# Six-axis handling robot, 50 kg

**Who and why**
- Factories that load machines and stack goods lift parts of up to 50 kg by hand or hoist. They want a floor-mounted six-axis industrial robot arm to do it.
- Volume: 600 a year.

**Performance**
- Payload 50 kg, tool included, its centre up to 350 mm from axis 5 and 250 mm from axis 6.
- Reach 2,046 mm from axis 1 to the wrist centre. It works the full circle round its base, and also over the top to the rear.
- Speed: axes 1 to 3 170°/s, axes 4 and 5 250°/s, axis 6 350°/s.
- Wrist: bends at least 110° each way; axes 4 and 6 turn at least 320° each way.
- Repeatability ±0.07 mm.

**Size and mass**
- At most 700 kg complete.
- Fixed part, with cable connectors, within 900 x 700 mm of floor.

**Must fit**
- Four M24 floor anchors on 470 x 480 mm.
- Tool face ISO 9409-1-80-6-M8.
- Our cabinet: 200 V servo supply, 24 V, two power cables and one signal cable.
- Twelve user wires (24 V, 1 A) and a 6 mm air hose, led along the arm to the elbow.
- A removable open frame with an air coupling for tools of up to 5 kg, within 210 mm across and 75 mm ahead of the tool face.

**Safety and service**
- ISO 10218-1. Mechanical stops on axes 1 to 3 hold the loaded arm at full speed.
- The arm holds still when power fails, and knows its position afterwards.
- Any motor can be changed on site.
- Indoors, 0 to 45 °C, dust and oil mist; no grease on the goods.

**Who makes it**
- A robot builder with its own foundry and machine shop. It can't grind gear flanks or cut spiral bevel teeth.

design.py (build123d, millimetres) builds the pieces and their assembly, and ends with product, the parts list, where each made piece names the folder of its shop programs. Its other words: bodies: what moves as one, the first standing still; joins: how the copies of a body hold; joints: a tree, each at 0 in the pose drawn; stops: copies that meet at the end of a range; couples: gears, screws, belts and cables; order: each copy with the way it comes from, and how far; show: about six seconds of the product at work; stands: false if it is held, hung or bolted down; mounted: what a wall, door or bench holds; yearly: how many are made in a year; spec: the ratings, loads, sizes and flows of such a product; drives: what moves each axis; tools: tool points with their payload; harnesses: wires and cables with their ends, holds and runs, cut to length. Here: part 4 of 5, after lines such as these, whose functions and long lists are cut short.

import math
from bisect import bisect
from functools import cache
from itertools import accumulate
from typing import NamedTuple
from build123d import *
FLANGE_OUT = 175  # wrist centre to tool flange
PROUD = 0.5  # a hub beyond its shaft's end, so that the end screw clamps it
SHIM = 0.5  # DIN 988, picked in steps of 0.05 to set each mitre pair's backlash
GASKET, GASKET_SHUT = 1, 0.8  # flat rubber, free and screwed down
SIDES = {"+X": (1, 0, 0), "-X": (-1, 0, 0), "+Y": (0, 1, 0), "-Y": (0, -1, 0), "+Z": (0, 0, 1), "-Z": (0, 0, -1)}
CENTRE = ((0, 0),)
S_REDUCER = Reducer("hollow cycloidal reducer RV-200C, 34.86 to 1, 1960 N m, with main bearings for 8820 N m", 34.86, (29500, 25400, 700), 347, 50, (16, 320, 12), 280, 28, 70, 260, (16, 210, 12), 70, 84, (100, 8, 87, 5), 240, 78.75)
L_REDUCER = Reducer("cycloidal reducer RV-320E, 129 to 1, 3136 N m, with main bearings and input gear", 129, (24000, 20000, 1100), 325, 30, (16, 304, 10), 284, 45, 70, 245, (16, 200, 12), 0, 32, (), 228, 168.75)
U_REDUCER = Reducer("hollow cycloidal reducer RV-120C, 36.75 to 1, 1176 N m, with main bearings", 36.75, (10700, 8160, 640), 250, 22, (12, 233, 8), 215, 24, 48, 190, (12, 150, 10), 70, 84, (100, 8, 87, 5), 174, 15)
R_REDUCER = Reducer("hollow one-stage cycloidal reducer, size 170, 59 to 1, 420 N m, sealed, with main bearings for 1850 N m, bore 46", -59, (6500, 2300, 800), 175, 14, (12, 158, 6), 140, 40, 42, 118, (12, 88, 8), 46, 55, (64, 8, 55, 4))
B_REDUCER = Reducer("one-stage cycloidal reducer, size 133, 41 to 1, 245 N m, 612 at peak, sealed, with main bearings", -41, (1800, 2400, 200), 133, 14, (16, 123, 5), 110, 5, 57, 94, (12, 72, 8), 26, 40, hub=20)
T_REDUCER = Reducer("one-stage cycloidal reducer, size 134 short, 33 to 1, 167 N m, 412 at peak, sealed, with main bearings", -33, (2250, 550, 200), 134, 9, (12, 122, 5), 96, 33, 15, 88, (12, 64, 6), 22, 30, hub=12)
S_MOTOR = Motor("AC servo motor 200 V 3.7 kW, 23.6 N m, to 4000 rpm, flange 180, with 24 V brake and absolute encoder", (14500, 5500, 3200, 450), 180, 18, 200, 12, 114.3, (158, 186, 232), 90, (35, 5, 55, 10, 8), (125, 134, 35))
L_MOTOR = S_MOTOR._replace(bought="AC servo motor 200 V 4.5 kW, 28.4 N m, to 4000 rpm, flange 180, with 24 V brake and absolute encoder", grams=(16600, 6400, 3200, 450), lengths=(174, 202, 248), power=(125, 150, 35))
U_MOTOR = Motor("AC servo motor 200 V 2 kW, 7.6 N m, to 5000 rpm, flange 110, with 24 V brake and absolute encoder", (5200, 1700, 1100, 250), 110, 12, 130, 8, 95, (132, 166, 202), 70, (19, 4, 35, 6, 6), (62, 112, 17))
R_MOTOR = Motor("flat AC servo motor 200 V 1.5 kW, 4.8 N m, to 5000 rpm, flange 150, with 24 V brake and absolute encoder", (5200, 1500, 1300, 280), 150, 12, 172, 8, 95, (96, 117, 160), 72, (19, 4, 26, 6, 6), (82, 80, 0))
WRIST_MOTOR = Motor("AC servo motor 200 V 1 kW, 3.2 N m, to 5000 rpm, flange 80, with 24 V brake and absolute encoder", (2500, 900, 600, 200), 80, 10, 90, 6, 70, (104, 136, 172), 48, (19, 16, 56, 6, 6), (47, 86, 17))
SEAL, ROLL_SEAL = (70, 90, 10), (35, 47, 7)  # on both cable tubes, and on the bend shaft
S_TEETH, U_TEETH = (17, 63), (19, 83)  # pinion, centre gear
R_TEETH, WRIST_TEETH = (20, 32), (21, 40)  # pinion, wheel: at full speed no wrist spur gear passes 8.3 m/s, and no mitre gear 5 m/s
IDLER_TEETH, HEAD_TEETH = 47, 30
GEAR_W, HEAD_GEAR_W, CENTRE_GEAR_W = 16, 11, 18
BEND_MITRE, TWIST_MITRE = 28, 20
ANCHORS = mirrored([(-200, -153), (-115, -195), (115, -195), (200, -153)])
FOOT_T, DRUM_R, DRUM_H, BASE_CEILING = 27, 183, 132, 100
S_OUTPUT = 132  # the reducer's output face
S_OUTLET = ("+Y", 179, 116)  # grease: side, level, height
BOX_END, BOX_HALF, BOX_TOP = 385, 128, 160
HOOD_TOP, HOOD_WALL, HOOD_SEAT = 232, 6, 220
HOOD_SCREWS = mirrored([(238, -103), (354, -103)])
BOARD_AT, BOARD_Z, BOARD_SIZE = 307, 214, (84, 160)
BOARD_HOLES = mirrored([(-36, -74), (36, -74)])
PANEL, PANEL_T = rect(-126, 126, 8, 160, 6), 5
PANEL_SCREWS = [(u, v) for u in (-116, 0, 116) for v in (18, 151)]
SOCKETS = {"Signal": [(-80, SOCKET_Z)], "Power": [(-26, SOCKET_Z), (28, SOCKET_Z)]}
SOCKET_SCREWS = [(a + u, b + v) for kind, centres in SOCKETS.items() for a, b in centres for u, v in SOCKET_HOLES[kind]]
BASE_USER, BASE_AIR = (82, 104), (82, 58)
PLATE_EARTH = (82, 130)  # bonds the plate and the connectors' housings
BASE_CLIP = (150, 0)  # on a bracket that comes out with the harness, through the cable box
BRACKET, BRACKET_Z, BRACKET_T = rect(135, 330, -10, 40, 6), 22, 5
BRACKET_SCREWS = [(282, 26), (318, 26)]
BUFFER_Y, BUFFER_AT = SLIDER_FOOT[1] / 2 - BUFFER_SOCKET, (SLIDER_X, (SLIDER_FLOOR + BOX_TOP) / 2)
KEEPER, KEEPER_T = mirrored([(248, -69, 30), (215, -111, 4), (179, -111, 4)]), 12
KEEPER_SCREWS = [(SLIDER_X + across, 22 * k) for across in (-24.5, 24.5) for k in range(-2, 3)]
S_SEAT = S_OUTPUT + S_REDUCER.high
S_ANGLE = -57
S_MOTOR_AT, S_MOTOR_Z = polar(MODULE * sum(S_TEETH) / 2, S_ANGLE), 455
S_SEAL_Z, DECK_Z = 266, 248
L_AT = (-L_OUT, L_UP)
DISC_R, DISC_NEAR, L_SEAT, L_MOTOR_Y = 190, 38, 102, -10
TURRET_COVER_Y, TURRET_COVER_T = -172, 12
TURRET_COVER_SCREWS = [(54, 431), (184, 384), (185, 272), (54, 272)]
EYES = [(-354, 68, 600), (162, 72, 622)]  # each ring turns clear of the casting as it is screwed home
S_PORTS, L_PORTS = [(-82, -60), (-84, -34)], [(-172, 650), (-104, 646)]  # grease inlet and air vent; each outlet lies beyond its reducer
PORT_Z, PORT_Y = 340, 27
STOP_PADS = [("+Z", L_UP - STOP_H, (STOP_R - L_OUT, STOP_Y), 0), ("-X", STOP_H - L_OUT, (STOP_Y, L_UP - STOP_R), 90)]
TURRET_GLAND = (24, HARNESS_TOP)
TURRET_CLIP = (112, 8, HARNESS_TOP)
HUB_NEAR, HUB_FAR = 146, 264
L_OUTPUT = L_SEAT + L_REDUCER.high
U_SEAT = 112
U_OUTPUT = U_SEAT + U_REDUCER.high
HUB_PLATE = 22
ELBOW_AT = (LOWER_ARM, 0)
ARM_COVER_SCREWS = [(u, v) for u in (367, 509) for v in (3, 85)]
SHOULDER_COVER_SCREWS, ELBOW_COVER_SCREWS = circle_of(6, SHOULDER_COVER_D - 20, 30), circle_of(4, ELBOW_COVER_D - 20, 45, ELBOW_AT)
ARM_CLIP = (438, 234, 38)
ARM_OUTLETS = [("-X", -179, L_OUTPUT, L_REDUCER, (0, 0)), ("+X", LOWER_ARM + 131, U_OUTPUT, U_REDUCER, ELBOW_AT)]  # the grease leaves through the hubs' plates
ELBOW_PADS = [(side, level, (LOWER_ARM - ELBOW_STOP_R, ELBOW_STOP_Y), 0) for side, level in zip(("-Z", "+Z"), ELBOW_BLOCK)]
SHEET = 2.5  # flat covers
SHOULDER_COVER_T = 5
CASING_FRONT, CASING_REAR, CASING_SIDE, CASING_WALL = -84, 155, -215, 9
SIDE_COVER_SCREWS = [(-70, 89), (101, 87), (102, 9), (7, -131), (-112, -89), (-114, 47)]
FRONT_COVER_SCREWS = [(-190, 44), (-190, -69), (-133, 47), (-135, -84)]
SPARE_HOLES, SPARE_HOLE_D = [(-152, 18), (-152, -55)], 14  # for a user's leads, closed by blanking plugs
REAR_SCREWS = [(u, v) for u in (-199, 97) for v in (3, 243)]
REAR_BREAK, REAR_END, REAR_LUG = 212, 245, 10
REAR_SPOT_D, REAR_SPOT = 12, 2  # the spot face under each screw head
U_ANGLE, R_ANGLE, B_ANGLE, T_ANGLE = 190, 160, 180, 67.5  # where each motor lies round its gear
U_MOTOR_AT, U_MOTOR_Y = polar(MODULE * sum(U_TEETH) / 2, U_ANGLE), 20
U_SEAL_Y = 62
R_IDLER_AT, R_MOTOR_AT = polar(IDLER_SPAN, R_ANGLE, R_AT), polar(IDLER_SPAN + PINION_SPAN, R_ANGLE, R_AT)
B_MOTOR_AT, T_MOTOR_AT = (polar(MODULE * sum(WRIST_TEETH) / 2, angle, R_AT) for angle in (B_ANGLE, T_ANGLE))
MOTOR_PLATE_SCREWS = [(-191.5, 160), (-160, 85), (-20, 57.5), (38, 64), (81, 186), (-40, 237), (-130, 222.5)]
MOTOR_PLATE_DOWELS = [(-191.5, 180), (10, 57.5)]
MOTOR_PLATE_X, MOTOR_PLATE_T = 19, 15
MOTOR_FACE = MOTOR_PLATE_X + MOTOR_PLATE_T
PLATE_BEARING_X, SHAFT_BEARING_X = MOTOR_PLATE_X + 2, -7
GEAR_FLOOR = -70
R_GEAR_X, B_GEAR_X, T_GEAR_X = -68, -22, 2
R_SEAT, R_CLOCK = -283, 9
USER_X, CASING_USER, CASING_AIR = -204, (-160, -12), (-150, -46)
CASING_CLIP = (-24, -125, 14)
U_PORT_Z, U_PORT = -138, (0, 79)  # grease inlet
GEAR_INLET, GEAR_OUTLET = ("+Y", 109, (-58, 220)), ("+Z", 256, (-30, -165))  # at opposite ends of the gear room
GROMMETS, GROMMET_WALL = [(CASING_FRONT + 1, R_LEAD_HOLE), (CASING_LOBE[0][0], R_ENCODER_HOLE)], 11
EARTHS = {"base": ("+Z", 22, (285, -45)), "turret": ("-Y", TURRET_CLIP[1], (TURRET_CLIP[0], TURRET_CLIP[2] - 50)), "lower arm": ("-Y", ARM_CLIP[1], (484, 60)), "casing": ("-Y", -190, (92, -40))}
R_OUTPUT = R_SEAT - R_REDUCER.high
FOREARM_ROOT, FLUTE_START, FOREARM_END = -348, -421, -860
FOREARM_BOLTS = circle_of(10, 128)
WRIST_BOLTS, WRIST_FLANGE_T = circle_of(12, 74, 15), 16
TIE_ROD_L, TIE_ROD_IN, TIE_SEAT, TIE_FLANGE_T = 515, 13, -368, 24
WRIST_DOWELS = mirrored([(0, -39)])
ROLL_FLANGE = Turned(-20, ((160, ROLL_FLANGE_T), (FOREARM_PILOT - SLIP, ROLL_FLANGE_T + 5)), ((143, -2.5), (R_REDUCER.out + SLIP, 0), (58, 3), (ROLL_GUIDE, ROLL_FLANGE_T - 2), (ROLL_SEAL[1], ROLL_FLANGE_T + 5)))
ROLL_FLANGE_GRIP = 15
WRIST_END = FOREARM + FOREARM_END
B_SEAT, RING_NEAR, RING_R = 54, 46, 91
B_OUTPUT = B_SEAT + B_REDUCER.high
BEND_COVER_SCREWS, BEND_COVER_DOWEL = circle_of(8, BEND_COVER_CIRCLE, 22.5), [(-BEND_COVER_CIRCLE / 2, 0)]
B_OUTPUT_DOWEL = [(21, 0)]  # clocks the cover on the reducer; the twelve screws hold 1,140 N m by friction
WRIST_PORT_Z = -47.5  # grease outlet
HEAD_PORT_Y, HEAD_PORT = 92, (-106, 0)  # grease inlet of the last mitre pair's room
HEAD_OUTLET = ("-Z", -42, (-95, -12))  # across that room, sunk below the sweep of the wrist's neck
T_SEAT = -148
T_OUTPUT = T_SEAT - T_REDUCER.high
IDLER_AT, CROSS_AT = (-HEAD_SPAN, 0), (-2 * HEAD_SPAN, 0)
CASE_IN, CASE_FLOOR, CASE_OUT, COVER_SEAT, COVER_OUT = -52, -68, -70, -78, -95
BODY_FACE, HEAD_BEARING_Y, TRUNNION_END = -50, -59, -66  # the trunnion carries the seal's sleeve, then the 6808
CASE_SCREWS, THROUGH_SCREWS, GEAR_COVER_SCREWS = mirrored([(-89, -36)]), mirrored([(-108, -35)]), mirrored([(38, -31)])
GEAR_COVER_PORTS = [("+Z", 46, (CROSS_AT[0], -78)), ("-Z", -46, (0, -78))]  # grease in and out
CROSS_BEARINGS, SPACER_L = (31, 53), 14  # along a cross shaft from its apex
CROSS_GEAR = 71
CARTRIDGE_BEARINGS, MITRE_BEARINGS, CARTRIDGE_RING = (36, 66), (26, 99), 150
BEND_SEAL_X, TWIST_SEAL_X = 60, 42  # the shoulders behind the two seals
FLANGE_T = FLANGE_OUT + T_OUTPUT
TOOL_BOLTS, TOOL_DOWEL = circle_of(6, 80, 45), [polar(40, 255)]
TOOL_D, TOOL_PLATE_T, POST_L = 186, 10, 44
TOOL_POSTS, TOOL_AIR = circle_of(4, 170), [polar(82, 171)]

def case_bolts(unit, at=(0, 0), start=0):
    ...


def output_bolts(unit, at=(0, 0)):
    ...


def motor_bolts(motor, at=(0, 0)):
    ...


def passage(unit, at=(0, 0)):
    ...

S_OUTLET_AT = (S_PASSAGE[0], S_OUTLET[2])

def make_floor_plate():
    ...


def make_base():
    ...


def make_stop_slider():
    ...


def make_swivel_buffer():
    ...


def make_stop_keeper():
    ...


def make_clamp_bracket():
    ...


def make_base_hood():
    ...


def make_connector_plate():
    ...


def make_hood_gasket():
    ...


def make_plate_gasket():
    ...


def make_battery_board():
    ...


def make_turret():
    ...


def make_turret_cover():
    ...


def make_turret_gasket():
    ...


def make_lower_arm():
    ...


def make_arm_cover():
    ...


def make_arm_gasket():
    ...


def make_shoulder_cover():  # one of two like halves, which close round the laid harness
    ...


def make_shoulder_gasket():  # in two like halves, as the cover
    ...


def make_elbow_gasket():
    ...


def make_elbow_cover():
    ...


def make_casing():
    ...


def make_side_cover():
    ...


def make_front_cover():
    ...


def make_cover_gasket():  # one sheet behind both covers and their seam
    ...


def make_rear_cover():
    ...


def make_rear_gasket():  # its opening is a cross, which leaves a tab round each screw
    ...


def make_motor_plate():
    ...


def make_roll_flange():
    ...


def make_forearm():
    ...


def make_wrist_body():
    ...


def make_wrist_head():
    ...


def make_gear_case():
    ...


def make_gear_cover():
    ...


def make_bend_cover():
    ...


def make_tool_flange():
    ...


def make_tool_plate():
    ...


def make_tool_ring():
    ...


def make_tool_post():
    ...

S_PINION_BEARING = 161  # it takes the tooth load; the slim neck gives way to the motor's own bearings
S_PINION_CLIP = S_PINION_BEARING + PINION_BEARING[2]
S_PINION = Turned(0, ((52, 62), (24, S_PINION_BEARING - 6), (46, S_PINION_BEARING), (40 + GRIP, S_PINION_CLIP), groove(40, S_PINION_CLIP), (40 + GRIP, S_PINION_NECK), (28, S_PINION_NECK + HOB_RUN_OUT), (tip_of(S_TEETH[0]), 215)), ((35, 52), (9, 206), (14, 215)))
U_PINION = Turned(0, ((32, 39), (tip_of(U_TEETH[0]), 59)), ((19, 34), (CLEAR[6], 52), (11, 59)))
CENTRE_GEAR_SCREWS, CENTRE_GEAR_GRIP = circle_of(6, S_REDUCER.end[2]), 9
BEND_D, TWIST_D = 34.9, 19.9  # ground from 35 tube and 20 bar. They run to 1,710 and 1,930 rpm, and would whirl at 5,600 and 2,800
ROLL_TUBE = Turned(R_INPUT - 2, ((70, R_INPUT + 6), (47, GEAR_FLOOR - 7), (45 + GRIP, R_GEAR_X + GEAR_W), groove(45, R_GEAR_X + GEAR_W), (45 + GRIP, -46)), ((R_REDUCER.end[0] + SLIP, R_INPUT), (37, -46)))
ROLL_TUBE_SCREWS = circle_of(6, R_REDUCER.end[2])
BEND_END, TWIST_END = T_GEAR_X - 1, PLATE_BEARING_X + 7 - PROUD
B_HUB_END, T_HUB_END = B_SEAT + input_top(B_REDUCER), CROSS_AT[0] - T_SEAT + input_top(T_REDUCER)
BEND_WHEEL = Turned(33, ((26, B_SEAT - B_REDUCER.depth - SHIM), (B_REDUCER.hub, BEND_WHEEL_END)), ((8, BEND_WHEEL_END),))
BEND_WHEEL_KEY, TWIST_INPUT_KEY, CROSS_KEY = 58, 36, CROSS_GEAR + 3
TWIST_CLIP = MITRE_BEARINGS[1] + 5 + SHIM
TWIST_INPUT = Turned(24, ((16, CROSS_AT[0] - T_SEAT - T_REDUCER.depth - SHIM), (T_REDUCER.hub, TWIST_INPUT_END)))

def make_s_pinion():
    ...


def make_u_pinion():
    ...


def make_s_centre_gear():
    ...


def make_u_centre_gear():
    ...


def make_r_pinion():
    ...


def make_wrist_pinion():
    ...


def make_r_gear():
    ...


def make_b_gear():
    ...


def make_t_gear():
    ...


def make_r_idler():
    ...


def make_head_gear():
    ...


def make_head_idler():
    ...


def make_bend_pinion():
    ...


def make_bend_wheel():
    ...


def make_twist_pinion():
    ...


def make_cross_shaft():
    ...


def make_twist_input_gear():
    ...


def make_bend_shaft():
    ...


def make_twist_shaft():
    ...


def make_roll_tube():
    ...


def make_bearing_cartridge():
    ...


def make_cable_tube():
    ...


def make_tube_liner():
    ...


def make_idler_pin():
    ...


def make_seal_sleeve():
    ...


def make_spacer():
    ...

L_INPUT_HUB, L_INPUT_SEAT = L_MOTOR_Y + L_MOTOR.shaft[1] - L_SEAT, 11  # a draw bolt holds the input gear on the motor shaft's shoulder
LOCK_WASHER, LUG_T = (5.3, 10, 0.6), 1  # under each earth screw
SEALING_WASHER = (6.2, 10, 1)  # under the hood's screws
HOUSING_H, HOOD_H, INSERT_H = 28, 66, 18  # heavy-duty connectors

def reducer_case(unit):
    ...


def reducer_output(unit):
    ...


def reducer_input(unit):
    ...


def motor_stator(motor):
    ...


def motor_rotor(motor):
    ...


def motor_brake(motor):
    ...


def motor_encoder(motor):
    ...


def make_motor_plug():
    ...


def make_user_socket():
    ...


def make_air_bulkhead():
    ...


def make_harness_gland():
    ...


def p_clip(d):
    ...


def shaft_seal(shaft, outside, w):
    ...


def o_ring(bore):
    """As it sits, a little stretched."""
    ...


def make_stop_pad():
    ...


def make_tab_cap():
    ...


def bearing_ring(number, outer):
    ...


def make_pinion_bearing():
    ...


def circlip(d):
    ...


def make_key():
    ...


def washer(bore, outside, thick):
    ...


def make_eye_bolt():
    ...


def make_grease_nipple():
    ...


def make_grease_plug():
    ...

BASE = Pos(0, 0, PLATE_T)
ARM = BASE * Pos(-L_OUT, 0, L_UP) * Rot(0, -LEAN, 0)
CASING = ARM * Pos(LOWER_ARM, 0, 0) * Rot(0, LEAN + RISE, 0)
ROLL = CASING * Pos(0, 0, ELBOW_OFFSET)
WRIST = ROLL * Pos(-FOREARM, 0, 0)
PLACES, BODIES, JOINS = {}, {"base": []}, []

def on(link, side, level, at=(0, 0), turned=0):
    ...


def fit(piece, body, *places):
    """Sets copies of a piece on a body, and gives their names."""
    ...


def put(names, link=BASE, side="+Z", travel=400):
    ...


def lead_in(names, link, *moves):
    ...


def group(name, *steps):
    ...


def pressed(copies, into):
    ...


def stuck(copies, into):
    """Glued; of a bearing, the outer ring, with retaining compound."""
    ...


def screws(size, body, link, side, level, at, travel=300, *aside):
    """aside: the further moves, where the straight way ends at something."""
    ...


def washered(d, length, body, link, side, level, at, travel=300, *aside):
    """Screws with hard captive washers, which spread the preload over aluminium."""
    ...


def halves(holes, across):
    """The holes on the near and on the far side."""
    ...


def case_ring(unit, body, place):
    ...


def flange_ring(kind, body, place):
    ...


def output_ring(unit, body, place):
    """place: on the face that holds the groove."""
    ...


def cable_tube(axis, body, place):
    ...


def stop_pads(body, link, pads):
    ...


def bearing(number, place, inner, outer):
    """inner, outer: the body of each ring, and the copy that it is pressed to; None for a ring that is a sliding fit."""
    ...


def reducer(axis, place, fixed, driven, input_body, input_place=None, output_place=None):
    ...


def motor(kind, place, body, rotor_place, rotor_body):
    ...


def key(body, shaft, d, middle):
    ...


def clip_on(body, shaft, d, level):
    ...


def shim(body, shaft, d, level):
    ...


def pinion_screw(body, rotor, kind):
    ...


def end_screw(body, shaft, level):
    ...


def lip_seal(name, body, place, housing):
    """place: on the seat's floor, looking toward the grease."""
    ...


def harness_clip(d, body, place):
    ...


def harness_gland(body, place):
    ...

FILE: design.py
def earth_screw(body, place):
    return put(fit("Earth screw", body, place * Pos(0, 0, LOCK_WASHER[2] + LUG_T)), place)


def plugged(body, link, side, level, at=(0, 0)):
    return put(fit("Grease plug", body, on(link, side, level, at) * Pos(0, 0, -1)), link, side)


def greased(body, link, side, level, ports):
    return put(fit("Grease nipple", body, on(link, side, level, ports[0])) + fit("Grease plug", body, on(link, side, level, ports[1])), link, side)


def cross_shaft(number, place, link, housing):
    """A cross shaft with its two bearings, built aside."""
    body, name = f"T cross shaft {number}", f"Cross shaft-{number}"
    return group(
        body,
        {"put": fit("Cross shaft", body, place)},
        put(stuck(bearing(6001, place * Pos(0, 0, CROSS_BEARINGS[0]), (body, name), (link, None)), housing), place),
        put(fit("Spacer", body, place * Pos(0, 0, CROSS_BEARINGS[1] - SPACER_L)), place),
        put(stuck(bearing(6001, place * Pos(0, 0, CROSS_BEARINGS[1]), (body, name), (link, None)), housing), place),
    )


def cross_gear(number, place):
    body = f"T cross shaft {number}"
    return [
        key(body, place, 12, CROSS_KEY),
        put(fit("Head gear", body, place * Pos(0, 0, CROSS_GEAR)), place),
        clip_on(body, place, 12, CROSS_GEAR + HEAD_GEAR_W),
    ]


def gap_toward(angle, teeth):
    """How a gear is turned so that a tooth gap looks that way."""
    return angle + 180 / teeth


S_UNIT, L_UNIT = on(BASE, "-Z", S_SEAT), on(BASE, "+Y", L_SEAT, L_AT)
U_UNIT, R_UNIT = on(CASING, "+Y", U_SEAT, turned=U_ANGLE), on(ROLL, "-X", R_SEAT, turned=R_CLOCK)
B_UNIT, T_UNIT = on(WRIST, "+Y", B_SEAT), on(WRIST, "-X", T_SEAT)

S_MESH, U_MESH, MITRE_MESH = gap_toward(S_ANGLE, S_TEETH[1]), gap_toward(U_ANGLE, U_TEETH[1]), gap_toward(0, TWIST_MITRE)
S_GEAR = on(BASE, "+Z", S_SEAT + S_REDUCER.depth + S_REDUCER.end[1], turned=S_MESH)
U_GEAR = on(CASING, "-Y", U_SEAT - U_REDUCER.depth - U_REDUCER.end[1], turned=U_MESH)
MOTOR_SEATS = {  # link, shaft's way, flange, centre, where the sockets look, where the key looks
    "S": (BASE, "-Z", S_MOTOR_Z, S_MOTOR_AT, 270, S_ANGLE + 180),
    "L": (BASE, "+Y", L_MOTOR_Y, L_AT, 270, 0),
    "U": (CASING, "+Y", U_MOTOR_Y, U_MOTOR_AT, 0, U_ANGLE + 180),
    "R": (CASING, "+X", CASING_FRONT, R_MOTOR_AT, 270, gap_toward(R_ANGLE + 180, R_TEETH[0])),
    "B": (CASING, "-X", MOTOR_FACE, B_MOTOR_AT, 180, gap_toward(B_ANGLE + 180, WRIST_TEETH[0])),
    "T": (CASING, "-X", MOTOR_FACE, T_MOTOR_AT, 270, T_ANGLE + 180),
}
STATOR = {axis: on(*row[:5]) for axis, row in MOTOR_SEATS.items()}
ROTOR = {axis: on(*row[:4], row[5]) for axis, row in MOTOR_SEATS.items()}
PLUG = {axis: on(STATOR[axis], "+X", unit.power[0], (0, -unit.power[1]), turned) for axis, unit, turned in (("S", S_MOTOR, 42), ("L", L_MOTOR, 180))}
SHAFTS, ROLL_SHAFT = on(ROLL, "+X", 0), on(ROLL, "+X", 0, turned=R_ANGLE)
R_PIN, HEAD_PIN = on(CASING, "+X", GEAR_FLOOR, R_IDLER_AT), on(WRIST, "-Y", CASE_FLOOR, IDLER_AT)
MITRES, BEND_STEM = on(WRIST, "+X", 0), on(WRIST, "+Y", 0, turned=gap_toward(0, BEND_MITRE))
CROSS_1, CROSS_2, TWIST_STEM = on(WRIST, "-Y", 0, turned=MITRE_MESH), on(WRIST, "-Y", 0, CROSS_AT, MITRE_MESH), on(WRIST, "-X", CROSS_AT[0])
ROLL_OUT, BEND_OUT, TWIST_OUT, TOOL = on(ROLL, "-X", R_OUTPUT), on(WRIST, "+Y", B_OUTPUT), on(WRIST, "-X", T_OUTPUT), on(WRIST, "-X", -FLANGE_OUT)
HOOD_PLACE = BASE * Pos(0, 0, GASKET_SHUT)
BOARD = on(HOOD_PLACE, "-Z", BOARD_Z, (BOARD_AT, 0))
PANEL_X = BOX_END + GASKET_SHUT + PANEL_T
CLIPS = {
    "base": on(BASE, "+Z", BRACKET_Z + BRACKET_T, BASE_CLIP, 90),
    "turret": on(BASE, "-Y", TURRET_CLIP[1], TURRET_CLIP[::2], 270),
    "lower arm": on(ARM, "-Y", ARM_CLIP[1], ARM_CLIP[::2], 90),
    "casing": on(CASING, "+X", CASING_CLIP[0], CASING_CLIP[1:], 90),
}
EARTH_POINTS = {"plate": on(BASE, "-X", PANEL_X - PANEL_T, PLATE_EARTH, 185)}
EARTH_POINTS |= {body: on(link, *EARTHS[body], turned) for body, link, turned in (("base", BASE, 160), ("turret", BASE, 0), ("lower arm", ARM, 200), ("casing", CASING, 160))}
GLANDS = {"turret": on(BASE, "+Y", L_SEAT, TURRET_GLAND, 45), "lower arm": on(ARM, "+Y", HUB_FAR + GASKET_SHUT + SHOULDER_COVER_T, turned=45)}

# ---------------------------------------------------------------- order of assembly

# Cap screws are class 12.9 and go in with thread locker, which also seals those that reach a gear room. Liquid gasket goes under the flanges of motors U, R, B and T,
# the motor plate, the cable tubes' collars, the heads of the reducers' output screws, roll flange, tool flange, gear case and wrist covers, and into the shoulder cover's seam. None of these is a piece
SWIVEL_STEPS = [
    cable_tube("S", "base", on(BASE, "+Z", S_OUTPUT)),
    group(
        "S reducer",
        {"put": reducer("S", S_UNIT, "turret", "base", "S input", on(BASE, "-Z", S_SEAT, turned=S_MESH))},
        case_ring(S_REDUCER, "turret", S_UNIT),
        put(fit("S centre gear", "S input", S_GEAR)),
        screws("M5x16", "S input", S_GEAR, "+Z", CENTRE_GEAR_GRIP, CENTRE_GEAR_SCREWS),
    ),
    group(
        "stop slider",
        {"put": fit("Stop slider", "S stop", BASE)},
        *(put(stuck(fit("Swivel buffer", "S stop", on(BASE, side, BUFFER_Y * sum(SIDES[side]), BUFFER_AT)), "Stop slider-1"), side=side) for side in ("-Y", "+Y")),
    ),
    group(
        "base",
        {"put": fit("Base", "base", BASE)},
        output_ring(S_REDUCER, "base", on(BASE, "+Z", S_OUTPUT)),
        plugged("base", BASE, *S_OUTLET[:2], S_OUTLET_AT),
        put(["@stop slider"]),
        put(fit("Stop keeper", "base", BASE)),
        screws("M8x30", "base", BASE, "+Z", BOX_TOP + KEEPER_T, KEEPER_SCREWS),
    ),
    group(
        "swivel",
        {"put": fit("Turret", "turret", BASE)},
        put(pressed(fit("Shaft seal", "turret", on(BASE, "-Z", S_SEAL_Z + SEAL[2])), "Turret-1"), side="-Z"),
        put(["@S reducer"], side="-Z"),
        screws("M12x70", "turret", S_UNIT, "+Z", S_REDUCER.thick, case_bolts(S_REDUCER)),
        put(["@S tube"], side="-Z"),
        put(["@base"], side="-Z"),
        screws("M12x50", "base", BASE, "-Z", BASE_CEILING, output_bolts(S_REDUCER)),
    ),
    {"put": fit("Floor plate", "base", BASE)},
    put(["@swivel"]),
    *(lead_in(fit("Anchor washer", "base", *(on(BASE, "+Z", FOOT_T - 1, at) for at in half)), BASE, ("+Z", 20), (side, 400)) for side, half in halves(ANCHORS, 1)),
    *(screws("M20x50", "base", BASE, "+Z", FOOT_T + 2, half, 90, (side, 400)) for side, half in halves(ANCHORS, 1)),
    group(
        "S drive",
        {"put": motor("S", STATOR["S"], "turret", ROTOR["S"], "S rotor")},
        put(fit("S pinion", "S rotor", ROTOR["S"] * Pos(0, 0, S_MOTOR.shaft[1])), ROTOR["S"]),
        # The bearing comes out with the motor; its outer ring is a push fit in the turret and stands still
        put(pressed(fit("Pinion bearing", "S rotor", ROTOR["S"] * Pos(0, 0, S_MOTOR.shaft[1] + S_PINION_BEARING)), "S pinion-1"), ROTOR["S"]),
        clip_on("S rotor", ROTOR["S"], 40, S_MOTOR.shaft[1] + S_PINION_CLIP),
        screws("M8x180", "S rotor", ROTOR["S"], "+Z", S_MOTOR.shaft[1] + S_PINION.inner[1][1], CENTRE),
    ),
    flange_ring(S_MOTOR, "turret", STATOR["S"]),
    put(["@S drive"], travel=600),
    put(fit("Motor plug", "turret", PLUG["S"]), PLUG["S"]),
    screws("M12x35", "turret", STATOR["S"], "-Z", -S_MOTOR.thick, motor_bolts(S_MOTOR)),
    greased("turret", BASE, "+Z", PORT_Z, S_PORTS),
    put(fit("Eye bolt", "turret", *(on(BASE, "+Z", z, (x, y), 45) for x, y, z in EYES)), travel=200),
]

SHOULDER_STEPS = [
    group("L reducer", {"put": fit("L reducer case", "turret", L_UNIT) + fit("L reducer output", "lower arm", on(ARM, "+Y", L_SEAT))}, case_ring(L_REDUCER, "turret", L_UNIT)),
    put(["@L reducer"], L_UNIT),
    screws("M10x45", "turret", L_UNIT, "+Z", L_REDUCER.thick, case_bolts(L_REDUCER)),
    group(
        "L drive",
        {"put": motor("L", STATOR["L"], "turret", ROTOR["L"], "L rotor")},
        put(fit("L reducer input", "L rotor", L_UNIT), L_UNIT),
        screws("M8x90", "L rotor", L_UNIT, "+Z", L_INPUT_SEAT, CENTRE),
        put(fit("Motor plug", "turret", PLUG["L"]), PLUG["L"]),
    ),
    flange_ring(L_MOTOR, "turret", STATOR["L"]),
    put(["@L drive"], side="-Y"),
    screws("M12x35", "turret", STATOR["L"], "-Z", -L_MOTOR.thick, motor_bolts(L_MOTOR)),
    greased("turret", BASE, "-Y", PORT_Y, L_PORTS),
    *stop_pads("turret", BASE, STOP_PADS),
    put(stuck(fit("Tab cap", "turret", BASE), "Turret-1")),
    group(
        "lower arm",
        {"put": fit("Lower arm", "lower arm", ARM)},
        *(output_ring(unit, "lower arm", on(ARM, "-Y", face, centre)) for _, _, face, unit, centre in ARM_OUTLETS),
        *(plugged("lower arm", ARM, side, level, (face + HUB_PLATE / 2, passage(unit)[1])) for side, level, face, unit, _ in ARM_OUTLETS),
        *stop_pads("lower arm", ARM, ELBOW_PADS),
    ),
    put(["@lower arm"], ARM, "+Y"),
    washered(12, 40, "lower arm", ARM, "+Y", L_OUTPUT + HUB_PLATE, output_bolts(L_REDUCER)),
]

ELBOW_STEPS = [
    cable_tube("U", "lower arm", on(ARM, "-Y", U_OUTPUT, ELBOW_AT)),
    group(
        "U reducer",
        {"put": reducer("U", U_UNIT, "casing", "lower arm", "U input", on(CASING, "+Y", U_SEAT, turned=U_MESH), on(ARM, "+Y", U_SEAT, ELBOW_AT))},
        case_ring(U_REDUCER, "casing", U_UNIT),
        put(fit("U centre gear", "U input", U_GEAR), U_GEAR),
        screws("M5x16", "U input", U_GEAR, "+Z", CENTRE_GEAR_GRIP, CENTRE_GEAR_SCREWS),
    ),
    group(
        "U drive",
        {"put": motor("U", STATOR["U"], "casing", ROTOR["U"], "U rotor")},
        put(fit("U pinion", "U rotor", ROTOR["U"] * Pos(0, 0, U_MOTOR.shaft[1])), ROTOR["U"]),
        screws("M6x35", "U rotor", ROTOR["U"], "+Z", U_MOTOR.shaft[1] + U_PINION.inner[1][1], CENTRE),
    ),
    group(
        "elbow",
        {"put": fit("Casing", "casing", CASING)},
        put(pressed(fit("Dowel 5x16", "casing", *(on(CASING, "+X", MOTOR_PLATE_X - 8, at) for at in MOTOR_PLATE_DOWELS)), "Casing-1"), CASING, "+X"),
        put(pressed(fit("Shaft seal", "casing", on(CASING, "+Y", U_SEAL_Y - SEAL[2])), "Casing-1"), CASING, "+Y"),
        put(["@U reducer"], CASING, "+Y"),
        screws("M8x40", "casing", U_UNIT, "+Z", U_REDUCER.thick, case_bolts(U_REDUCER)),
        put(["@U tube"], CASING, "+Y"),
        put(["@U drive"], CASING, "-Y"),
        screws("M8x25", "casing", STATOR["U"], "-Z", -U_MOTOR.thick, motor_bolts(U_MOTOR)),
        *(put(fit("Grease nipple", "casing", on(CASING, *port)), CASING, port[0]) for port in (("-Z", U_PORT_Z, U_PORT), GEAR_INLET)),
        plugged("casing", CASING, *GEAR_OUTLET),
        put(fit("User socket", "casing", on(CASING, "-X", USER_X, CASING_USER)) + fit("Air bulkhead", "casing", on(CASING, "-X", USER_X, CASING_AIR)), CASING, "-X"),
    ),
    put(["@elbow"], CASING, "-Y"),
    washered(10, 40, "lower arm", ARM, "+Y", U_OUTPUT + HUB_PLATE, output_bolts(U_REDUCER, ELBOW_AT)),
]

ROLL_STEPS = [
    group(
        "R drive",
        {"put": motor("R", STATOR["R"], "casing", ROTOR["R"], "R rotor")},
        put(fit("R pinion", "R rotor", ROTOR["R"] * Pos(0, 0, R_MOTOR.shaft[1])), ROTOR["R"]),
        *pinion_screw("R rotor", ROTOR["R"], R_MOTOR),
    ),
    lead_in(["@R drive"], CASING, ("-X", 35), ("-Y", 25), ("-X", 5), ("-Y", 300)),
    screws("M8x25", "casing", CASING, "-X", CASING_FRONT - R_MOTOR.thick, motor_bolts(R_MOTOR, R_MOTOR_AT)[:2], 30, ("+Z", 300)),
    screws("M8x25", "casing", CASING, "-X", CASING_FRONT - R_MOTOR.thick, motor_bolts(R_MOTOR, R_MOTOR_AT)[2:], 30, ("-Z", 30), ("-Y", 300)),
    group(
        "R reducer",
        {"put": reducer("R", R_UNIT, "casing", "forearm", "R input", on(ROLL, "-X", R_SEAT, turned=R_ANGLE), on(ROLL, "-X", R_SEAT))},
        case_ring(R_REDUCER, "casing", R_UNIT),
        put(fit("Roll tube", "R input", ROLL_SHAFT), ROLL_SHAFT),
        screws("M4x10", "R input", ROLL_SHAFT, "+Z", ROLL_TUBE.outer[0][1], ROLL_TUBE_SCREWS),
    ),
    put(["@R reducer"], R_UNIT),
    screws("M6x25", "casing", R_UNIT, "+Z", R_REDUCER.thick, case_bolts(R_REDUCER)),
    put(bearing(6809, SHAFTS * Pos(0, 0, GEAR_FLOOR - 7), ("R input", "Roll tube-1"), ("casing", None)), SHAFTS),
    key("R input", ROLL_SHAFT, 45, R_GEAR_X + GEAR_W / 2),
    put(fit("R gear", "R input", ROLL_SHAFT * Pos(0, 0, R_GEAR_X)), SHAFTS),
    clip_on("R input", ROLL_SHAFT, 45, R_GEAR_X + GEAR_W),
    put(pressed(fit("Idler pin", "casing", R_PIN), "Casing-1"), SHAFTS),
    group(
        "R idler",
        {"put": fit("R idler", "R idler", on(CASING, "+X", R_GEAR_X, R_IDLER_AT, gap_toward(R_ANGLE + 180, IDLER_TEETH)))},
        put(bearing(6200, R_PIN * Pos(0, 0, 3), ("casing", "Idler pin-1"), ("R idler", "R idler-1")), R_PIN),
    ),
    put(["@R idler"], SHAFTS),
    clip_on("casing", R_PIN, 10, 12),
    group(
        "roll flange",
        {"put": fit("Roll flange", "forearm", ROLL_OUT)},
        put(pressed(fit("Roll seal", "forearm", on(ROLL_OUT, "-Z", ROLL_FLANGE.outer[-1][1])), "Roll flange-1"), ROLL_OUT),
    ),
    put(["@roll flange"], ROLL_OUT),
    washered(8, 30, "forearm", ROLL_OUT, "+Z", ROLL_FLANGE_GRIP, output_bolts(R_REDUCER)),
]

WRIST_STEPS = [
    group(
        "twist pinion",
        {"put": fit("Twist pinion", "T shaft", MITRES)},
        shim("T shaft", MITRES, 12, MITRE_BEARINGS[0] - SHIM),
        put(bearing(6901, MITRES * Pos(0, 0, MITRE_BEARINGS[0]), ("T shaft", "Twist pinion-1"), ("B shaft", None)), MITRES),
    ),
    group("sealed cartridge", {"put": fit("Bearing cartridge", "forearm", MITRES)}, lip_seal("Bend seal", "forearm", on(MITRES, "-Z", BEND_SEAL_X), "Bearing cartridge-1")),
    # Each pinion passes its seal under a fitting sleeve, which covers spline and groove and is drawn off at the open end
    group(
        "mitre cartridge",
        {"put": fit("Bend pinion", "B shaft", MITRES)},
        lip_seal("Twist seal", "B shaft", on(MITRES, "-Z", TWIST_SEAL_X), "Bend pinion-1"),
        put(bearing(6906, MITRES * Pos(0, 0, CARTRIDGE_BEARINGS[0]), ("B shaft", "Bend pinion-1"), ("forearm", None)), MITRES),
        put(["@sealed cartridge"], MITRES),
        put(bearing(6906, MITRES * Pos(0, 0, CARTRIDGE_BEARINGS[1]), ("B shaft", "Bend pinion-1"), ("forearm", None)), MITRES),
        clip_on("B shaft", MITRES, 30, CARTRIDGE_BEARINGS[1] + 9),
        put(["@twist pinion"], MITRES, "-Z"),
        put(bearing(6801, MITRES * Pos(0, 0, MITRE_BEARINGS[1]), ("T shaft", "Twist pinion-1"), ("B shaft", None)), MITRES),
        shim("T shaft", MITRES, 12, TWIST_CLIP - SHIM),
        clip_on("T shaft", MITRES, 12, TWIST_CLIP),
        put(fit("O-ring 56 mm", "forearm", MITRES * Pos(0, 0, CARTRIDGE_RING)), MITRES, "-Z"),
    ),
    cross_shaft(1, CROSS_1, "forearm", "Wrist body-1"),
    cross_shaft(2, CROSS_2, "head", "Gear case-1"),
    group(
        "B reducer",
        {"put": fit("Bend wheel", "B input", BEND_STEM)},
        shim("B input", BEND_STEM, 20, BEND_WHEEL.outer[0][1]),
        key("B input", BEND_STEM, 20, BEND_WHEEL_KEY),
        put(reducer("B", B_UNIT, "forearm", "head", "B input", BEND_STEM * Pos(0, 0, B_SEAT)), B_UNIT),
        put(fit("Hollow screw", "B input", BEND_STEM * Pos(0, 0, B_HUB_END)), BEND_STEM),
        case_ring(B_REDUCER, "forearm", B_UNIT),
    ),
    group(
        "T reducer",
        {"put": fit("Twist input gear", "T input", TWIST_STEM)},
        shim("T input", TWIST_STEM, 12, TWIST_INPUT.outer[0][1]),
        key("T input", TWIST_STEM, 12, TWIST_INPUT_KEY),
        put(reducer("T", T_UNIT, "head", "flange", "T input"), T_UNIT),
        *end_screw("T input", TWIST_STEM, T_HUB_END),
        case_ring(T_REDUCER, "head", T_UNIT),
    ),
    group(
        "gear case",
        {"put": fit("Gear case", "head", WRIST)},
        put(bearing(6808, on(WRIST, "-Y", HEAD_BEARING_Y), ("forearm", None), ("head", "Gear case-1")), WRIST, "+Y"),
        put(pressed(fit("Head seal", "head", on(WRIST, "-Y", CASE_IN)), "Gear case-1"), WRIST, "+Y"),
        put(["@T cross shaft 2"], WRIST, "+Y"),
        put(pressed(fit("Idler pin", "head", HEAD_PIN), "Gear case-1"), HEAD_PIN),
    ),
    group(
        "head idler",
        {"put": fit("Head idler", "T idler", on(WRIST, "-Y", -CROSS_GEAR, IDLER_AT, gap_toward(-MITRE_MESH, HEAD_TEETH)))},
        put(bearing(6200, HEAD_PIN * Pos(0, 0, 3), ("head", "Idler pin-2"), ("T idler", "Head idler-1")), HEAD_PIN),
    ),
    # Both dowels are pressed into the cover on the bench and slide into head and reducer, so no press force passes the reducer's bearings
    group(
        "bend cover",
        {"put": fit("Bend cover", "head", BEND_OUT)},
        put(pressed(fit("Dowel 8x16", "head", *(on(BEND_OUT, "+Z", -8, at) for at in BEND_COVER_DOWEL + B_OUTPUT_DOWEL)), "Bend cover-1"), BEND_OUT, "-Z"),
    ),
    group(
        "tool flange",
        {"put": fit("Tool flange", "flange", TWIST_OUT)},
        put(pressed(fit("Dowel 8x16", "flange", on(TOOL, "+Z", -8, TOOL_DOWEL[0])), "Tool flange-1"), TOOL),
    ),
    group(
        "wrist",
        {"put": fit("Wrist body", "forearm", WRIST)},
        put(pressed(fit("Dowel 5x16", "forearm", *(on(WRIST, "+X", WRIST_END - 8, at) for at in WRIST_DOWELS)), "Wrist body-1"), MITRES),
        put(stuck(fit("Seal sleeve", "forearm", on(WRIST, "-Y", BODY_FACE)), "Wrist body-1"), WRIST, "-Y"),
        put(["@T cross shaft 1"], WRIST, "+Y"),
        put(["@mitre cartridge"], MITRES),
        lead_in(fit("Wrist head", "head", WRIST), WRIST, ("+Y", 11), ("-X", 300)),
        put(["@B reducer"], B_UNIT),
        screws("M5x25", "forearm", B_UNIT, "+Z", B_REDUCER.thick, case_bolts(B_REDUCER)),
        put(["@bend cover"], BEND_OUT),
        washered(8, 20, "head", BEND_OUT, "+Z", 9, output_bolts(B_REDUCER)),
        washered(8, 25, "head", BEND_OUT, "+Z", 9, BEND_COVER_SCREWS),
        put(fit("Grease nipple", "head", BEND_OUT * Pos(0, 0, 16)), BEND_OUT),
        plugged("forearm", WRIST, "-Z", WRIST_PORT_Z),
        put(["@T reducer"], T_UNIT),
        screws("M5x20", "head", T_UNIT, "+Z", T_REDUCER.thick, case_bolts(T_REDUCER)),
        put(["@gear case"], WRIST, "-Y"),
        screws("M6x25", "head", WRIST, "-Y", CASE_OUT + 6.5, CASE_SCREWS),
        *cross_gear(1, CROSS_1),
        *cross_gear(2, CROSS_2),
        put(["@head idler"], HEAD_PIN),
        clip_on("head", HEAD_PIN, 10, 12),
        put(fit("Gear cover", "head", WRIST), WRIST, "-Y"),
        screws("M6x40", "head", WRIST, "-Y", COVER_SEAT, THROUGH_SCREWS),
        screws("M6x20", "head", WRIST, "-Y", COVER_SEAT, GEAR_COVER_SCREWS),
        *(plugged("head", WRIST, *port) for port in GEAR_COVER_PORTS),
        put(["@tool flange"], TWIST_OUT),
        screws("M6x16", "flange", TWIST_OUT, "+Z", FLANGE_T - 6.5, output_bolts(T_REDUCER)),
        put(fit("Grease nipple", "head", on(WRIST, "+Y", HEAD_PORT_Y, HEAD_PORT)), WRIST, "+Y"),
        plugged("head", WRIST, *HEAD_OUTLET),
        put(fit("Grease plug", "flange", TWIST_OUT * Pos(0, 0, FLANGE_T - 6)), TWIST_OUT),  # behind it, a key in the end screw feels the backlash
        put(fit("Forearm", "forearm", ROLL), MITRES),
        put(fit("Tie rod", "forearm", *(on(ROLL, "+X", FOREARM_END - TIE_ROD_IN, at) for at in WRIST_BOLTS)), MITRES, travel=560),
        put(fit("Flange nut", "forearm", *(on(ROLL, "+X", TIE_SEAT, at) for at in WRIST_BOLTS)), MITRES),
    ),
    put(["@wrist"], ROLL_OUT),
    *(washered(8, 90, "forearm", ROLL, "-X", FLUTE_START, half, 260, (side, 500)) for side, half in halves(FOREARM_BOLTS, 0)),
]

WRIST_DRIVE_STEPS = [
    put(fit("Bend shaft", "B shaft", SHAFTS), SHAFTS, travel=1150),
    key("B shaft", SHAFTS, 30, B_GEAR_X + GEAR_W / 2),
    put(fit("B gear", "B shaft", SHAFTS * Pos(0, 0, B_GEAR_X)), SHAFTS),
    clip_on("B shaft", SHAFTS, 30, B_GEAR_X + GEAR_W),
    group(
        "twist shaft",
        {"put": fit("Twist shaft", "T shaft", SHAFTS)},
        put(bearing(6802, SHAFTS * Pos(0, 0, SHAFT_BEARING_X), ("T shaft", "Twist shaft-1"), ("B shaft", None)), SHAFTS),
    ),
    put(["@twist shaft"], SHAFTS, travel=1150),
    put(fit("Snap ring 24 mm", "B shaft", SHAFTS * Pos(0, 0, SHAFT_BEARING_X + 5)), SHAFTS),
    key("T shaft", SHAFTS, 15, T_GEAR_X + GEAR_W / 2),
    put(fit("T gear", "T shaft", SHAFTS * Pos(0, 0, T_GEAR_X)), SHAFTS),
    put(fit("Motor plate", "casing", CASING), SHAFTS),
    screws("M5x25", "casing", CASING, "+X", MOTOR_FACE, MOTOR_PLATE_SCREWS),
    # This bearing is drawn on by the shaft's end thread
    put(bearing(6902, SHAFTS * Pos(0, 0, PLATE_BEARING_X), ("T shaft", "Twist shaft-1"), ("casing", None)), SHAFTS),
    put(fit("Snap ring 28 mm", "casing", SHAFTS * Pos(0, 0, PLATE_BEARING_X + 7)), SHAFTS),
    *end_screw("T shaft", SHAFTS, TWIST_END + PROUD),
    put(pressed(fit("End cap", "casing", SHAFTS * Pos(0, 0, MOTOR_FACE)), "Motor plate-1"), SHAFTS),
]
for axis, pinion_place in (("B", Pos(0, 0, WRIST_MOTOR.shaft[2] + PROUD) * Rot(180, 0, 0)), ("T", Pos(0, 0, WRIST_MOTOR.shaft[1]))):
    WRIST_DRIVE_STEPS += [
        group(
            f"{axis} drive",
            {"put": motor("Wrist", STATOR[axis], "casing", ROTOR[axis], f"{axis} rotor")},
            put(fit("Wrist pinion", f"{axis} rotor", ROTOR[axis] * pinion_place), ROTOR[axis]),
            *pinion_screw(f"{axis} rotor", ROTOR[axis], WRIST_MOTOR),
        ),
        put([f"@{axis} drive"], SHAFTS),
        screws("M6x20", "casing", STATOR[axis], "-Z", -WRIST_MOTOR.thick, motor_bolts(WRIST_MOTOR)),
    ]

CLOSING_STEPS = [
    group("clamp bracket", {"put": fit("Clamp bracket", "base", BASE)}, *harness_clip(32, "base", CLIPS["base"])),
    lead_in(["@clamp bracket"], BASE, ("+Z", 12), ("+X", 400)),
    group(
        "connector plate",
        {"put": fit("Connector plate", "base", BASE * Pos(GASKET_SHUT, 0, 0))},
        *(put(fit(f"{kind} socket", "base", *(on(BASE, "+X", PANEL_X, at) for at in centres)), side="+X") for kind, centres in SOCKETS.items()),
        screws("M4x10", "base", BASE, "+X", PANEL_X + 4, SOCKET_SCREWS),
        put(fit("User socket", "base", on(BASE, "+X", PANEL_X, BASE_USER)) + fit("Air bulkhead", "base", on(BASE, "+X", PANEL_X, BASE_AIR)), side="+X"),
        put(fit("Earth lock washer", "base", EARTH_POINTS["plate"]), side="-X"),
        earth_screw("base", EARTH_POINTS["plate"]),
    ),
    put(fit("Plate gasket", "base", BASE), side="+X"),
    *(put(fit("Earth lock washer", body, EARTH_POINTS[body]), EARTH_POINTS[body]) for body in EARTHS),
    put(["@connector plate"], side="+X"),
    screws("M6x16", "base", BASE, "+Z", BRACKET_Z + BRACKET_T, BRACKET_SCREWS),
    # The harness is drawn in from the base, and then clamped through the covers' openings
    *(step for body in ("turret", "lower arm", "casing") for step in harness_clip(23, body, CLIPS[body])),
    lead_in(pressed(fit("Lead grommet", "turret", BASE), "Turret-1"), BASE, ("-X", 20), ("-Y", 400)),
    *harness_gland("turret", GLANDS["turret"]),
    *(lead_in(fit(name, "lower arm", half * Pos(0, up, 0)), half, ("+Y", 10), ("+Z", 400)) for name, up in (("Shoulder gasket", 0), ("Shoulder cover", GASKET_SHUT)) for half in (ARM, ARM * Rot(0, 180, 0))),
    screws("M6x16", "lower arm", ARM, "+Y", HUB_FAR + GASKET_SHUT + SHOULDER_COVER_T, SHOULDER_COVER_SCREWS),
    *harness_gland("lower arm", GLANDS["lower arm"]),
    *(lead_in(fit(name, "casing", on(CASING, "-X", *place)), CASING, ("-X", 20), ("-Y", 300)) for name, place in zip(("Grommet", "Encoder grommet"), GROMMETS)),
    *(earth_screw(body, EARTH_POINTS[body]) for body in EARTHS),
    screws("M6x16", "base", BASE, "+X", PANEL_X, PANEL_SCREWS),
    *(put(fit(f"{kind} plug", "base", *(on(BASE, "+X", PANEL_X + HOUSING_H, at) for at in centres)), side="+X") for kind, centres in SOCKETS.items()),
    group("hood", {"put": fit("Base hood", "base", HOOD_PLACE)}, put(fit("Battery board", "base", BOARD), BOARD), screws("M3x8", "base", BOARD, "+Z", 1.6, BOARD_HOLES)),
    put(fit("Hood gasket", "base", BASE)),
    put(["@hood"]),
    put(fit("Sealing washer", "base", *(on(HOOD_PLACE, "+Z", HOOD_SEAT, at) for at in HOOD_SCREWS))),
    screws("M6x70", "base", HOOD_PLACE, "+Z", HOOD_SEAT + SEALING_WASHER[2], HOOD_SCREWS),
    put(fit("Turret gasket", "turret", BASE), side="-Y"),
    put(fit("Turret cover", "turret", BASE * Pos(0, -GASKET_SHUT, 0)), side="-Y"),
    screws("M6x16", "turret", BASE, "-Y", TURRET_COVER_Y - GASKET_SHUT - 6, TURRET_COVER_SCREWS),
    put(fit("Arm gasket", "lower arm", ARM), ARM, "-Y"),
    put(fit("Arm cover", "lower arm", ARM * Pos(0, -GASKET_SHUT, 0)), ARM, "-Y"),
    screws("Cover screw", "lower arm", ARM, "-Y", HUB_NEAR - GASKET_SHUT - SHEET, ARM_COVER_SCREWS),
    put(fit("Elbow gasket", "lower arm", ARM), ARM, "+Y"),
    put(fit("Elbow cover", "lower arm", ARM * Pos(0, GASKET_SHUT, 0)), ARM, "+Y"),
    screws("M6x16", "lower arm", ARM, "+Y", HUB_FAR + GASKET_SHUT + SHEET, ELBOW_COVER_SCREWS),
    put(fit("Cover gasket", "casing", CASING), CASING, "-Y"),
    *(put(fit(cover, "casing", CASING * Pos(0, -GASKET_SHUT, 0)), CASING, "-Y") for cover in ("Side cover", "Front cover")),
    screws("Cover screw", "casing", CASING, "-Y", CASING_SIDE - GASKET_SHUT - SHEET, SIDE_COVER_SCREWS + FRONT_COVER_SCREWS),
    put(fit("Blanking plug", "casing", *(on(CASING, "-Y", CASING_SIDE - GASKET_SHUT - SHEET, at) for at in SPARE_HOLES)), CASING, "-Y"),
    put(fit("Rear gasket", "casing", CASING), SHAFTS),
    put(fit("Rear cover", "casing", CASING * Pos(GASKET_SHUT, 0, 0)), SHAFTS),
    screws("M6x20", "casing", CASING, "+X", CASING_REAR + GASKET_SHUT + REAR_LUG - REAR_SPOT, REAR_SCREWS),

    group(
        "tool",
        {"put": fit("Tool plate", "flange", TOOL)},
        put(fit("Tool post", "flange", *(on(TOOL, "+Z", TOOL_PLATE_T, at) for at in TOOL_POSTS)), TOOL),
        screws("M5x20", "flange", TOOL, "-Z", 0, TOOL_POSTS),
        put(fit("Tool ring", "flange", TOOL * Pos(0, 0, TOOL_PLATE_T + POST_L)), TOOL),
        screws("M5x16", "flange", TOOL, "+Z", 2 * TOOL_PLATE_T + POST_L - 5, TOOL_POSTS),
        put(fit("Tool air fitting", "flange", on(TOOL, "-Z", 0, TOOL_AIR[0])), TOOL, "-Z"),
    ),
    put(["@tool"], TOOL),
    washered(8, 20, "flange", TOOL, "+Z", TOOL_PLATE_T, TOOL_BOLTS),
]


def copies(name, piece):
    return [place * piece for place in PLACES[name]]


if __name__ == "__main__":
    assembly = Compound(children=[
        *copies("S centre gear", make_s_centre_gear()),  # S centre gear
        *copies("Turret", make_turret()),  # Turret
        *copies("Cable tube", make_cable_tube()),  # Cable tube
        *copies("Base", make_base()),  # Base
        *copies("Floor plate", make_floor_plate()),  # Floor plate
        *copies("S pinion", make_s_pinion()),  # S pinion
        *copies("Lower arm", make_lower_arm()),  # Lower arm
        *copies("Shoulder cover", make_shoulder_cover()),  # Shoulder cover
        *copies("U centre gear", make_u_centre_gear()),  # U centre gear
        *copies("U pinion", make_u_pinion()),  # U pinion
        *copies("Casing", make_casing()),  # Casing
        *copies("Roll tube", make_roll_tube()),  # Roll tube
        *copies("R gear", make_r_gear()),  # R gear
        *copies("Idler pin", make_idler_pin()),  # Idler pin
        *copies("R idler", make_r_idler()),  # R idler
        *copies("R pinion", make_r_pinion()),  # R pinion
        *copies("Roll flange", make_roll_flange()),  # Roll flange
        *copies("Bend pinion", make_bend_pinion()),  # Bend pinion
        *copies("Bearing cartridge", make_bearing_cartridge()),  # Bearing cartridge
        *copies("Twist pinion", make_twist_pinion()),  # Twist pinion
        *copies("Cross shaft", make_cross_shaft()),  # Cross shaft
        *copies("Spacer", make_spacer()),  # Spacer
        *copies("Seal sleeve", make_seal_sleeve()),  # Seal sleeve
        *copies("Bend wheel", make_bend_wheel()),  # Bend wheel
        *copies("Twist input gear", make_twist_input_gear()),  # Twist input gear
        *copies("Gear case", make_gear_case()),  # Gear case
        *copies("Head idler", make_head_idler()),  # Head idler
        *copies("Wrist body", make_wrist_body()),  # Wrist body
        *copies("Wrist head", make_wrist_head()),  # Wrist head
        *copies("Bend cover", make_bend_cover()),  # Bend cover
        *copies("Head gear", make_head_gear()),  # Head gear
        *copies("Gear cover", make_gear_cover()),  # Gear cover
        *copies("Tool flange", make_tool_flange()),  # Tool flange
        *copies("Forearm", make_forearm()),  # Forearm
        *copies("Bend shaft", make_bend_shaft()),  # Bend shaft
        *copies("B gear", make_b_gear()),  # B gear
        *copies("Twist shaft", make_twist_shaft()),  # Twist shaft
        *copies("T gear", make_t_gear()),  # T gear
        *copies("Motor plate", make_motor_plate()),  # Motor plate
        *copies("Wrist pinion", make_wrist_pinion()),  # Wrist pinion
        *copies("Connector plate", make_connector_plate()),  # Connector plate
        *copies("Base hood", make_base_hood()),  # Base hood
        *copies("Hood gasket", make_hood_gasket()),  # Hood gasket
        *copies("Plate gasket", make_plate_gasket()),  # Plate gasket
        *copies("Battery board", make_battery_board()),  # Battery board
        *copies("Turret cover", make_turret_cover()),  # Turret cover
        *copies("Arm cover", make_arm_cover()),  # Arm cover
        *copies("Elbow cover", make_elbow_cover()),  # Elbow cover
        *copies("Side cover", make_side_cover()),  # Side cover
        *copies("Front cover", make_front_cover()),  # Front cover
        *copies("Rear cover", make_rear_cover()),  # Rear cover
        *copies("Tool plate", make_tool_plate()),  # Tool plate
        *copies("Tool post", make_tool_post()),  # Tool post
        *copies("Tool ring", make_tool_ring()),  # Tool ring
        *copies("Tube liner", make_tube_liner()),  # Tube liner
        *copies("Stop slider", make_stop_slider()),  # Stop slider
        *copies("Swivel buffer", make_swivel_buffer()),  # Swivel buffer
        *copies("Stop keeper", make_stop_keeper()),  # Stop keeper
        *copies("Clamp bracket", make_clamp_bracket()),  # Clamp bracket
        *copies("Cover gasket", make_cover_gasket()),  # Cover gasket
        *copies("Turret gasket", make_turret_gasket()),  # Turret gasket
        *copies("Arm gasket", make_arm_gasket()),  # Arm gasket
        *copies("Shoulder gasket", make_shoulder_gasket()),  # Shoulder gasket
        *copies("Elbow gasket", make_elbow_gasket()),  # Elbow gasket
        *copies("Rear gasket", make_rear_gasket()),  # Rear gasket
        *copies("S reducer case", reducer_case(S_REDUCER)),  # S reducer case
        *copies("S reducer output", reducer_output(S_REDUCER)),  # S reducer output
        *copies("S reducer input", reducer_input(S_REDUCER)),  # S reducer input
        *copies("O-ring 276 mm", o_ring(276)),  # O-ring 276 mm
        *copies("O-ring 240 mm", o_ring(240)),  # O-ring 240 mm
        *copies("O-ring 228 mm", o_ring(228)),  # O-ring 228 mm
        *copies("O-ring 174 mm", o_ring(174)),  # O-ring 174 mm
        *copies("Shaft seal", shaft_seal(*SEAL)),  # Shaft seal
        *copies("Roll seal", shaft_seal(BEND_D, *ROLL_SEAL[1:])),  # Roll seal
        *copies("Harness clip 32 mm", p_clip(32)),  # Harness clip 32 mm
        *copies("Anchor washer", washer(21, 37, 3)),  # Anchor washer
        *copies("S motor stator", motor_stator(S_MOTOR)),  # S motor stator
        *copies("S motor brake", motor_brake(S_MOTOR)),  # S motor brake
        *copies("S motor encoder", motor_encoder(S_MOTOR)),  # S motor encoder
        *copies("S motor rotor", motor_rotor(S_MOTOR)),  # S motor rotor
        *copies("Pinion bearing", make_pinion_bearing()),  # Pinion bearing
        *copies("L motor stator", motor_stator(L_MOTOR)),  # L motor stator
        *copies("L motor brake", motor_brake(L_MOTOR)),  # L motor brake
        *copies("L motor encoder", motor_encoder(L_MOTOR)),  # L motor encoder
        *copies("L motor rotor", motor_rotor(L_MOTOR)),  # L motor rotor
        *copies("O-ring 120 mm", o_ring(120)),  # O-ring 120 mm
        *copies("Motor plug", make_motor_plug()),  # Motor plug
        *copies("Grease nipple", make_grease_nipple()),  # Grease nipple
        *copies("Grease plug", make_grease_plug()),  # Grease plug
        *copies("Eye bolt", make_eye_bolt()),  # Eye bolt
        *copies("L reducer case", reducer_case(L_REDUCER)),  # L reducer case
        *copies("L reducer output", reducer_output(L_REDUCER)),  # L reducer output
        *copies("L reducer input", reducer_input(L_REDUCER)),  # L reducer input
        *copies("O-ring 280 mm", o_ring(280)),  # O-ring 280 mm
        *copies("Stop pad", make_stop_pad()),  # Stop pad
        *copies("Tab cap", make_tab_cap()),  # Tab cap
        *copies("Harness gland", make_harness_gland()),  # Harness gland
        *copies("Harness clip 23 mm", p_clip(23)),  # Harness clip 23 mm
        *copies("U reducer case", reducer_case(U_REDUCER)),  # U reducer case
        *copies("U reducer output", reducer_output(U_REDUCER)),  # U reducer output
        *copies("U reducer input", reducer_input(U_REDUCER)),  # U reducer input
        *copies("O-ring 211 mm", o_ring(211)),  # O-ring 211 mm
        *copies("U motor stator", motor_stator(U_MOTOR)),  # U motor stator
        *copies("U motor brake", motor_brake(U_MOTOR)),  # U motor brake
        *copies("U motor encoder", motor_encoder(U_MOTOR)),  # U motor encoder
        *copies("U motor rotor", motor_rotor(U_MOTOR)),  # U motor rotor
        *copies("User socket", make_user_socket()),  # User socket
        *copies("Air bulkhead", make_air_bulkhead()),  # Air bulkhead
        *copies("R motor stator", motor_stator(R_MOTOR)),  # R motor stator
        *copies("R motor brake", motor_brake(R_MOTOR)),  # R motor brake
        *copies("R motor encoder", motor_encoder(R_MOTOR)),  # R motor encoder
        *copies("R motor rotor", motor_rotor(R_MOTOR)),  # R motor rotor
        *copies("R reducer case", reducer_case(R_REDUCER)),  # R reducer case
        *copies("R reducer output", reducer_output(R_REDUCER)),  # R reducer output
        *copies("R reducer input", reducer_input(R_REDUCER)),  # R reducer input
        *copies("O-ring 136 mm", o_ring(136)),  # O-ring 136 mm
        *copies("Bearing 6809 inner ring", bearing_ring(6809, outer=False)),  # Bearing 6809 inner ring
        *copies("Bearing 6809 outer ring", bearing_ring(6809, outer=True)),  # Bearing 6809 outer ring
        *copies("Key", make_key()),  # Key
        *copies("Circlip 45 mm", circlip(45)),  # Circlip 45 mm
        *copies("Circlip 40 mm", circlip(40)),  # Circlip 40 mm
        *copies("Bearing 6200 inner ring", bearing_ring(6200, outer=False)),  # Bearing 6200 inner ring
        *copies("Bearing 6200 outer ring", bearing_ring(6200, outer=True)),  # Bearing 6200 outer ring
        *copies("Circlip 10 mm", circlip(10)),  # Circlip 10 mm
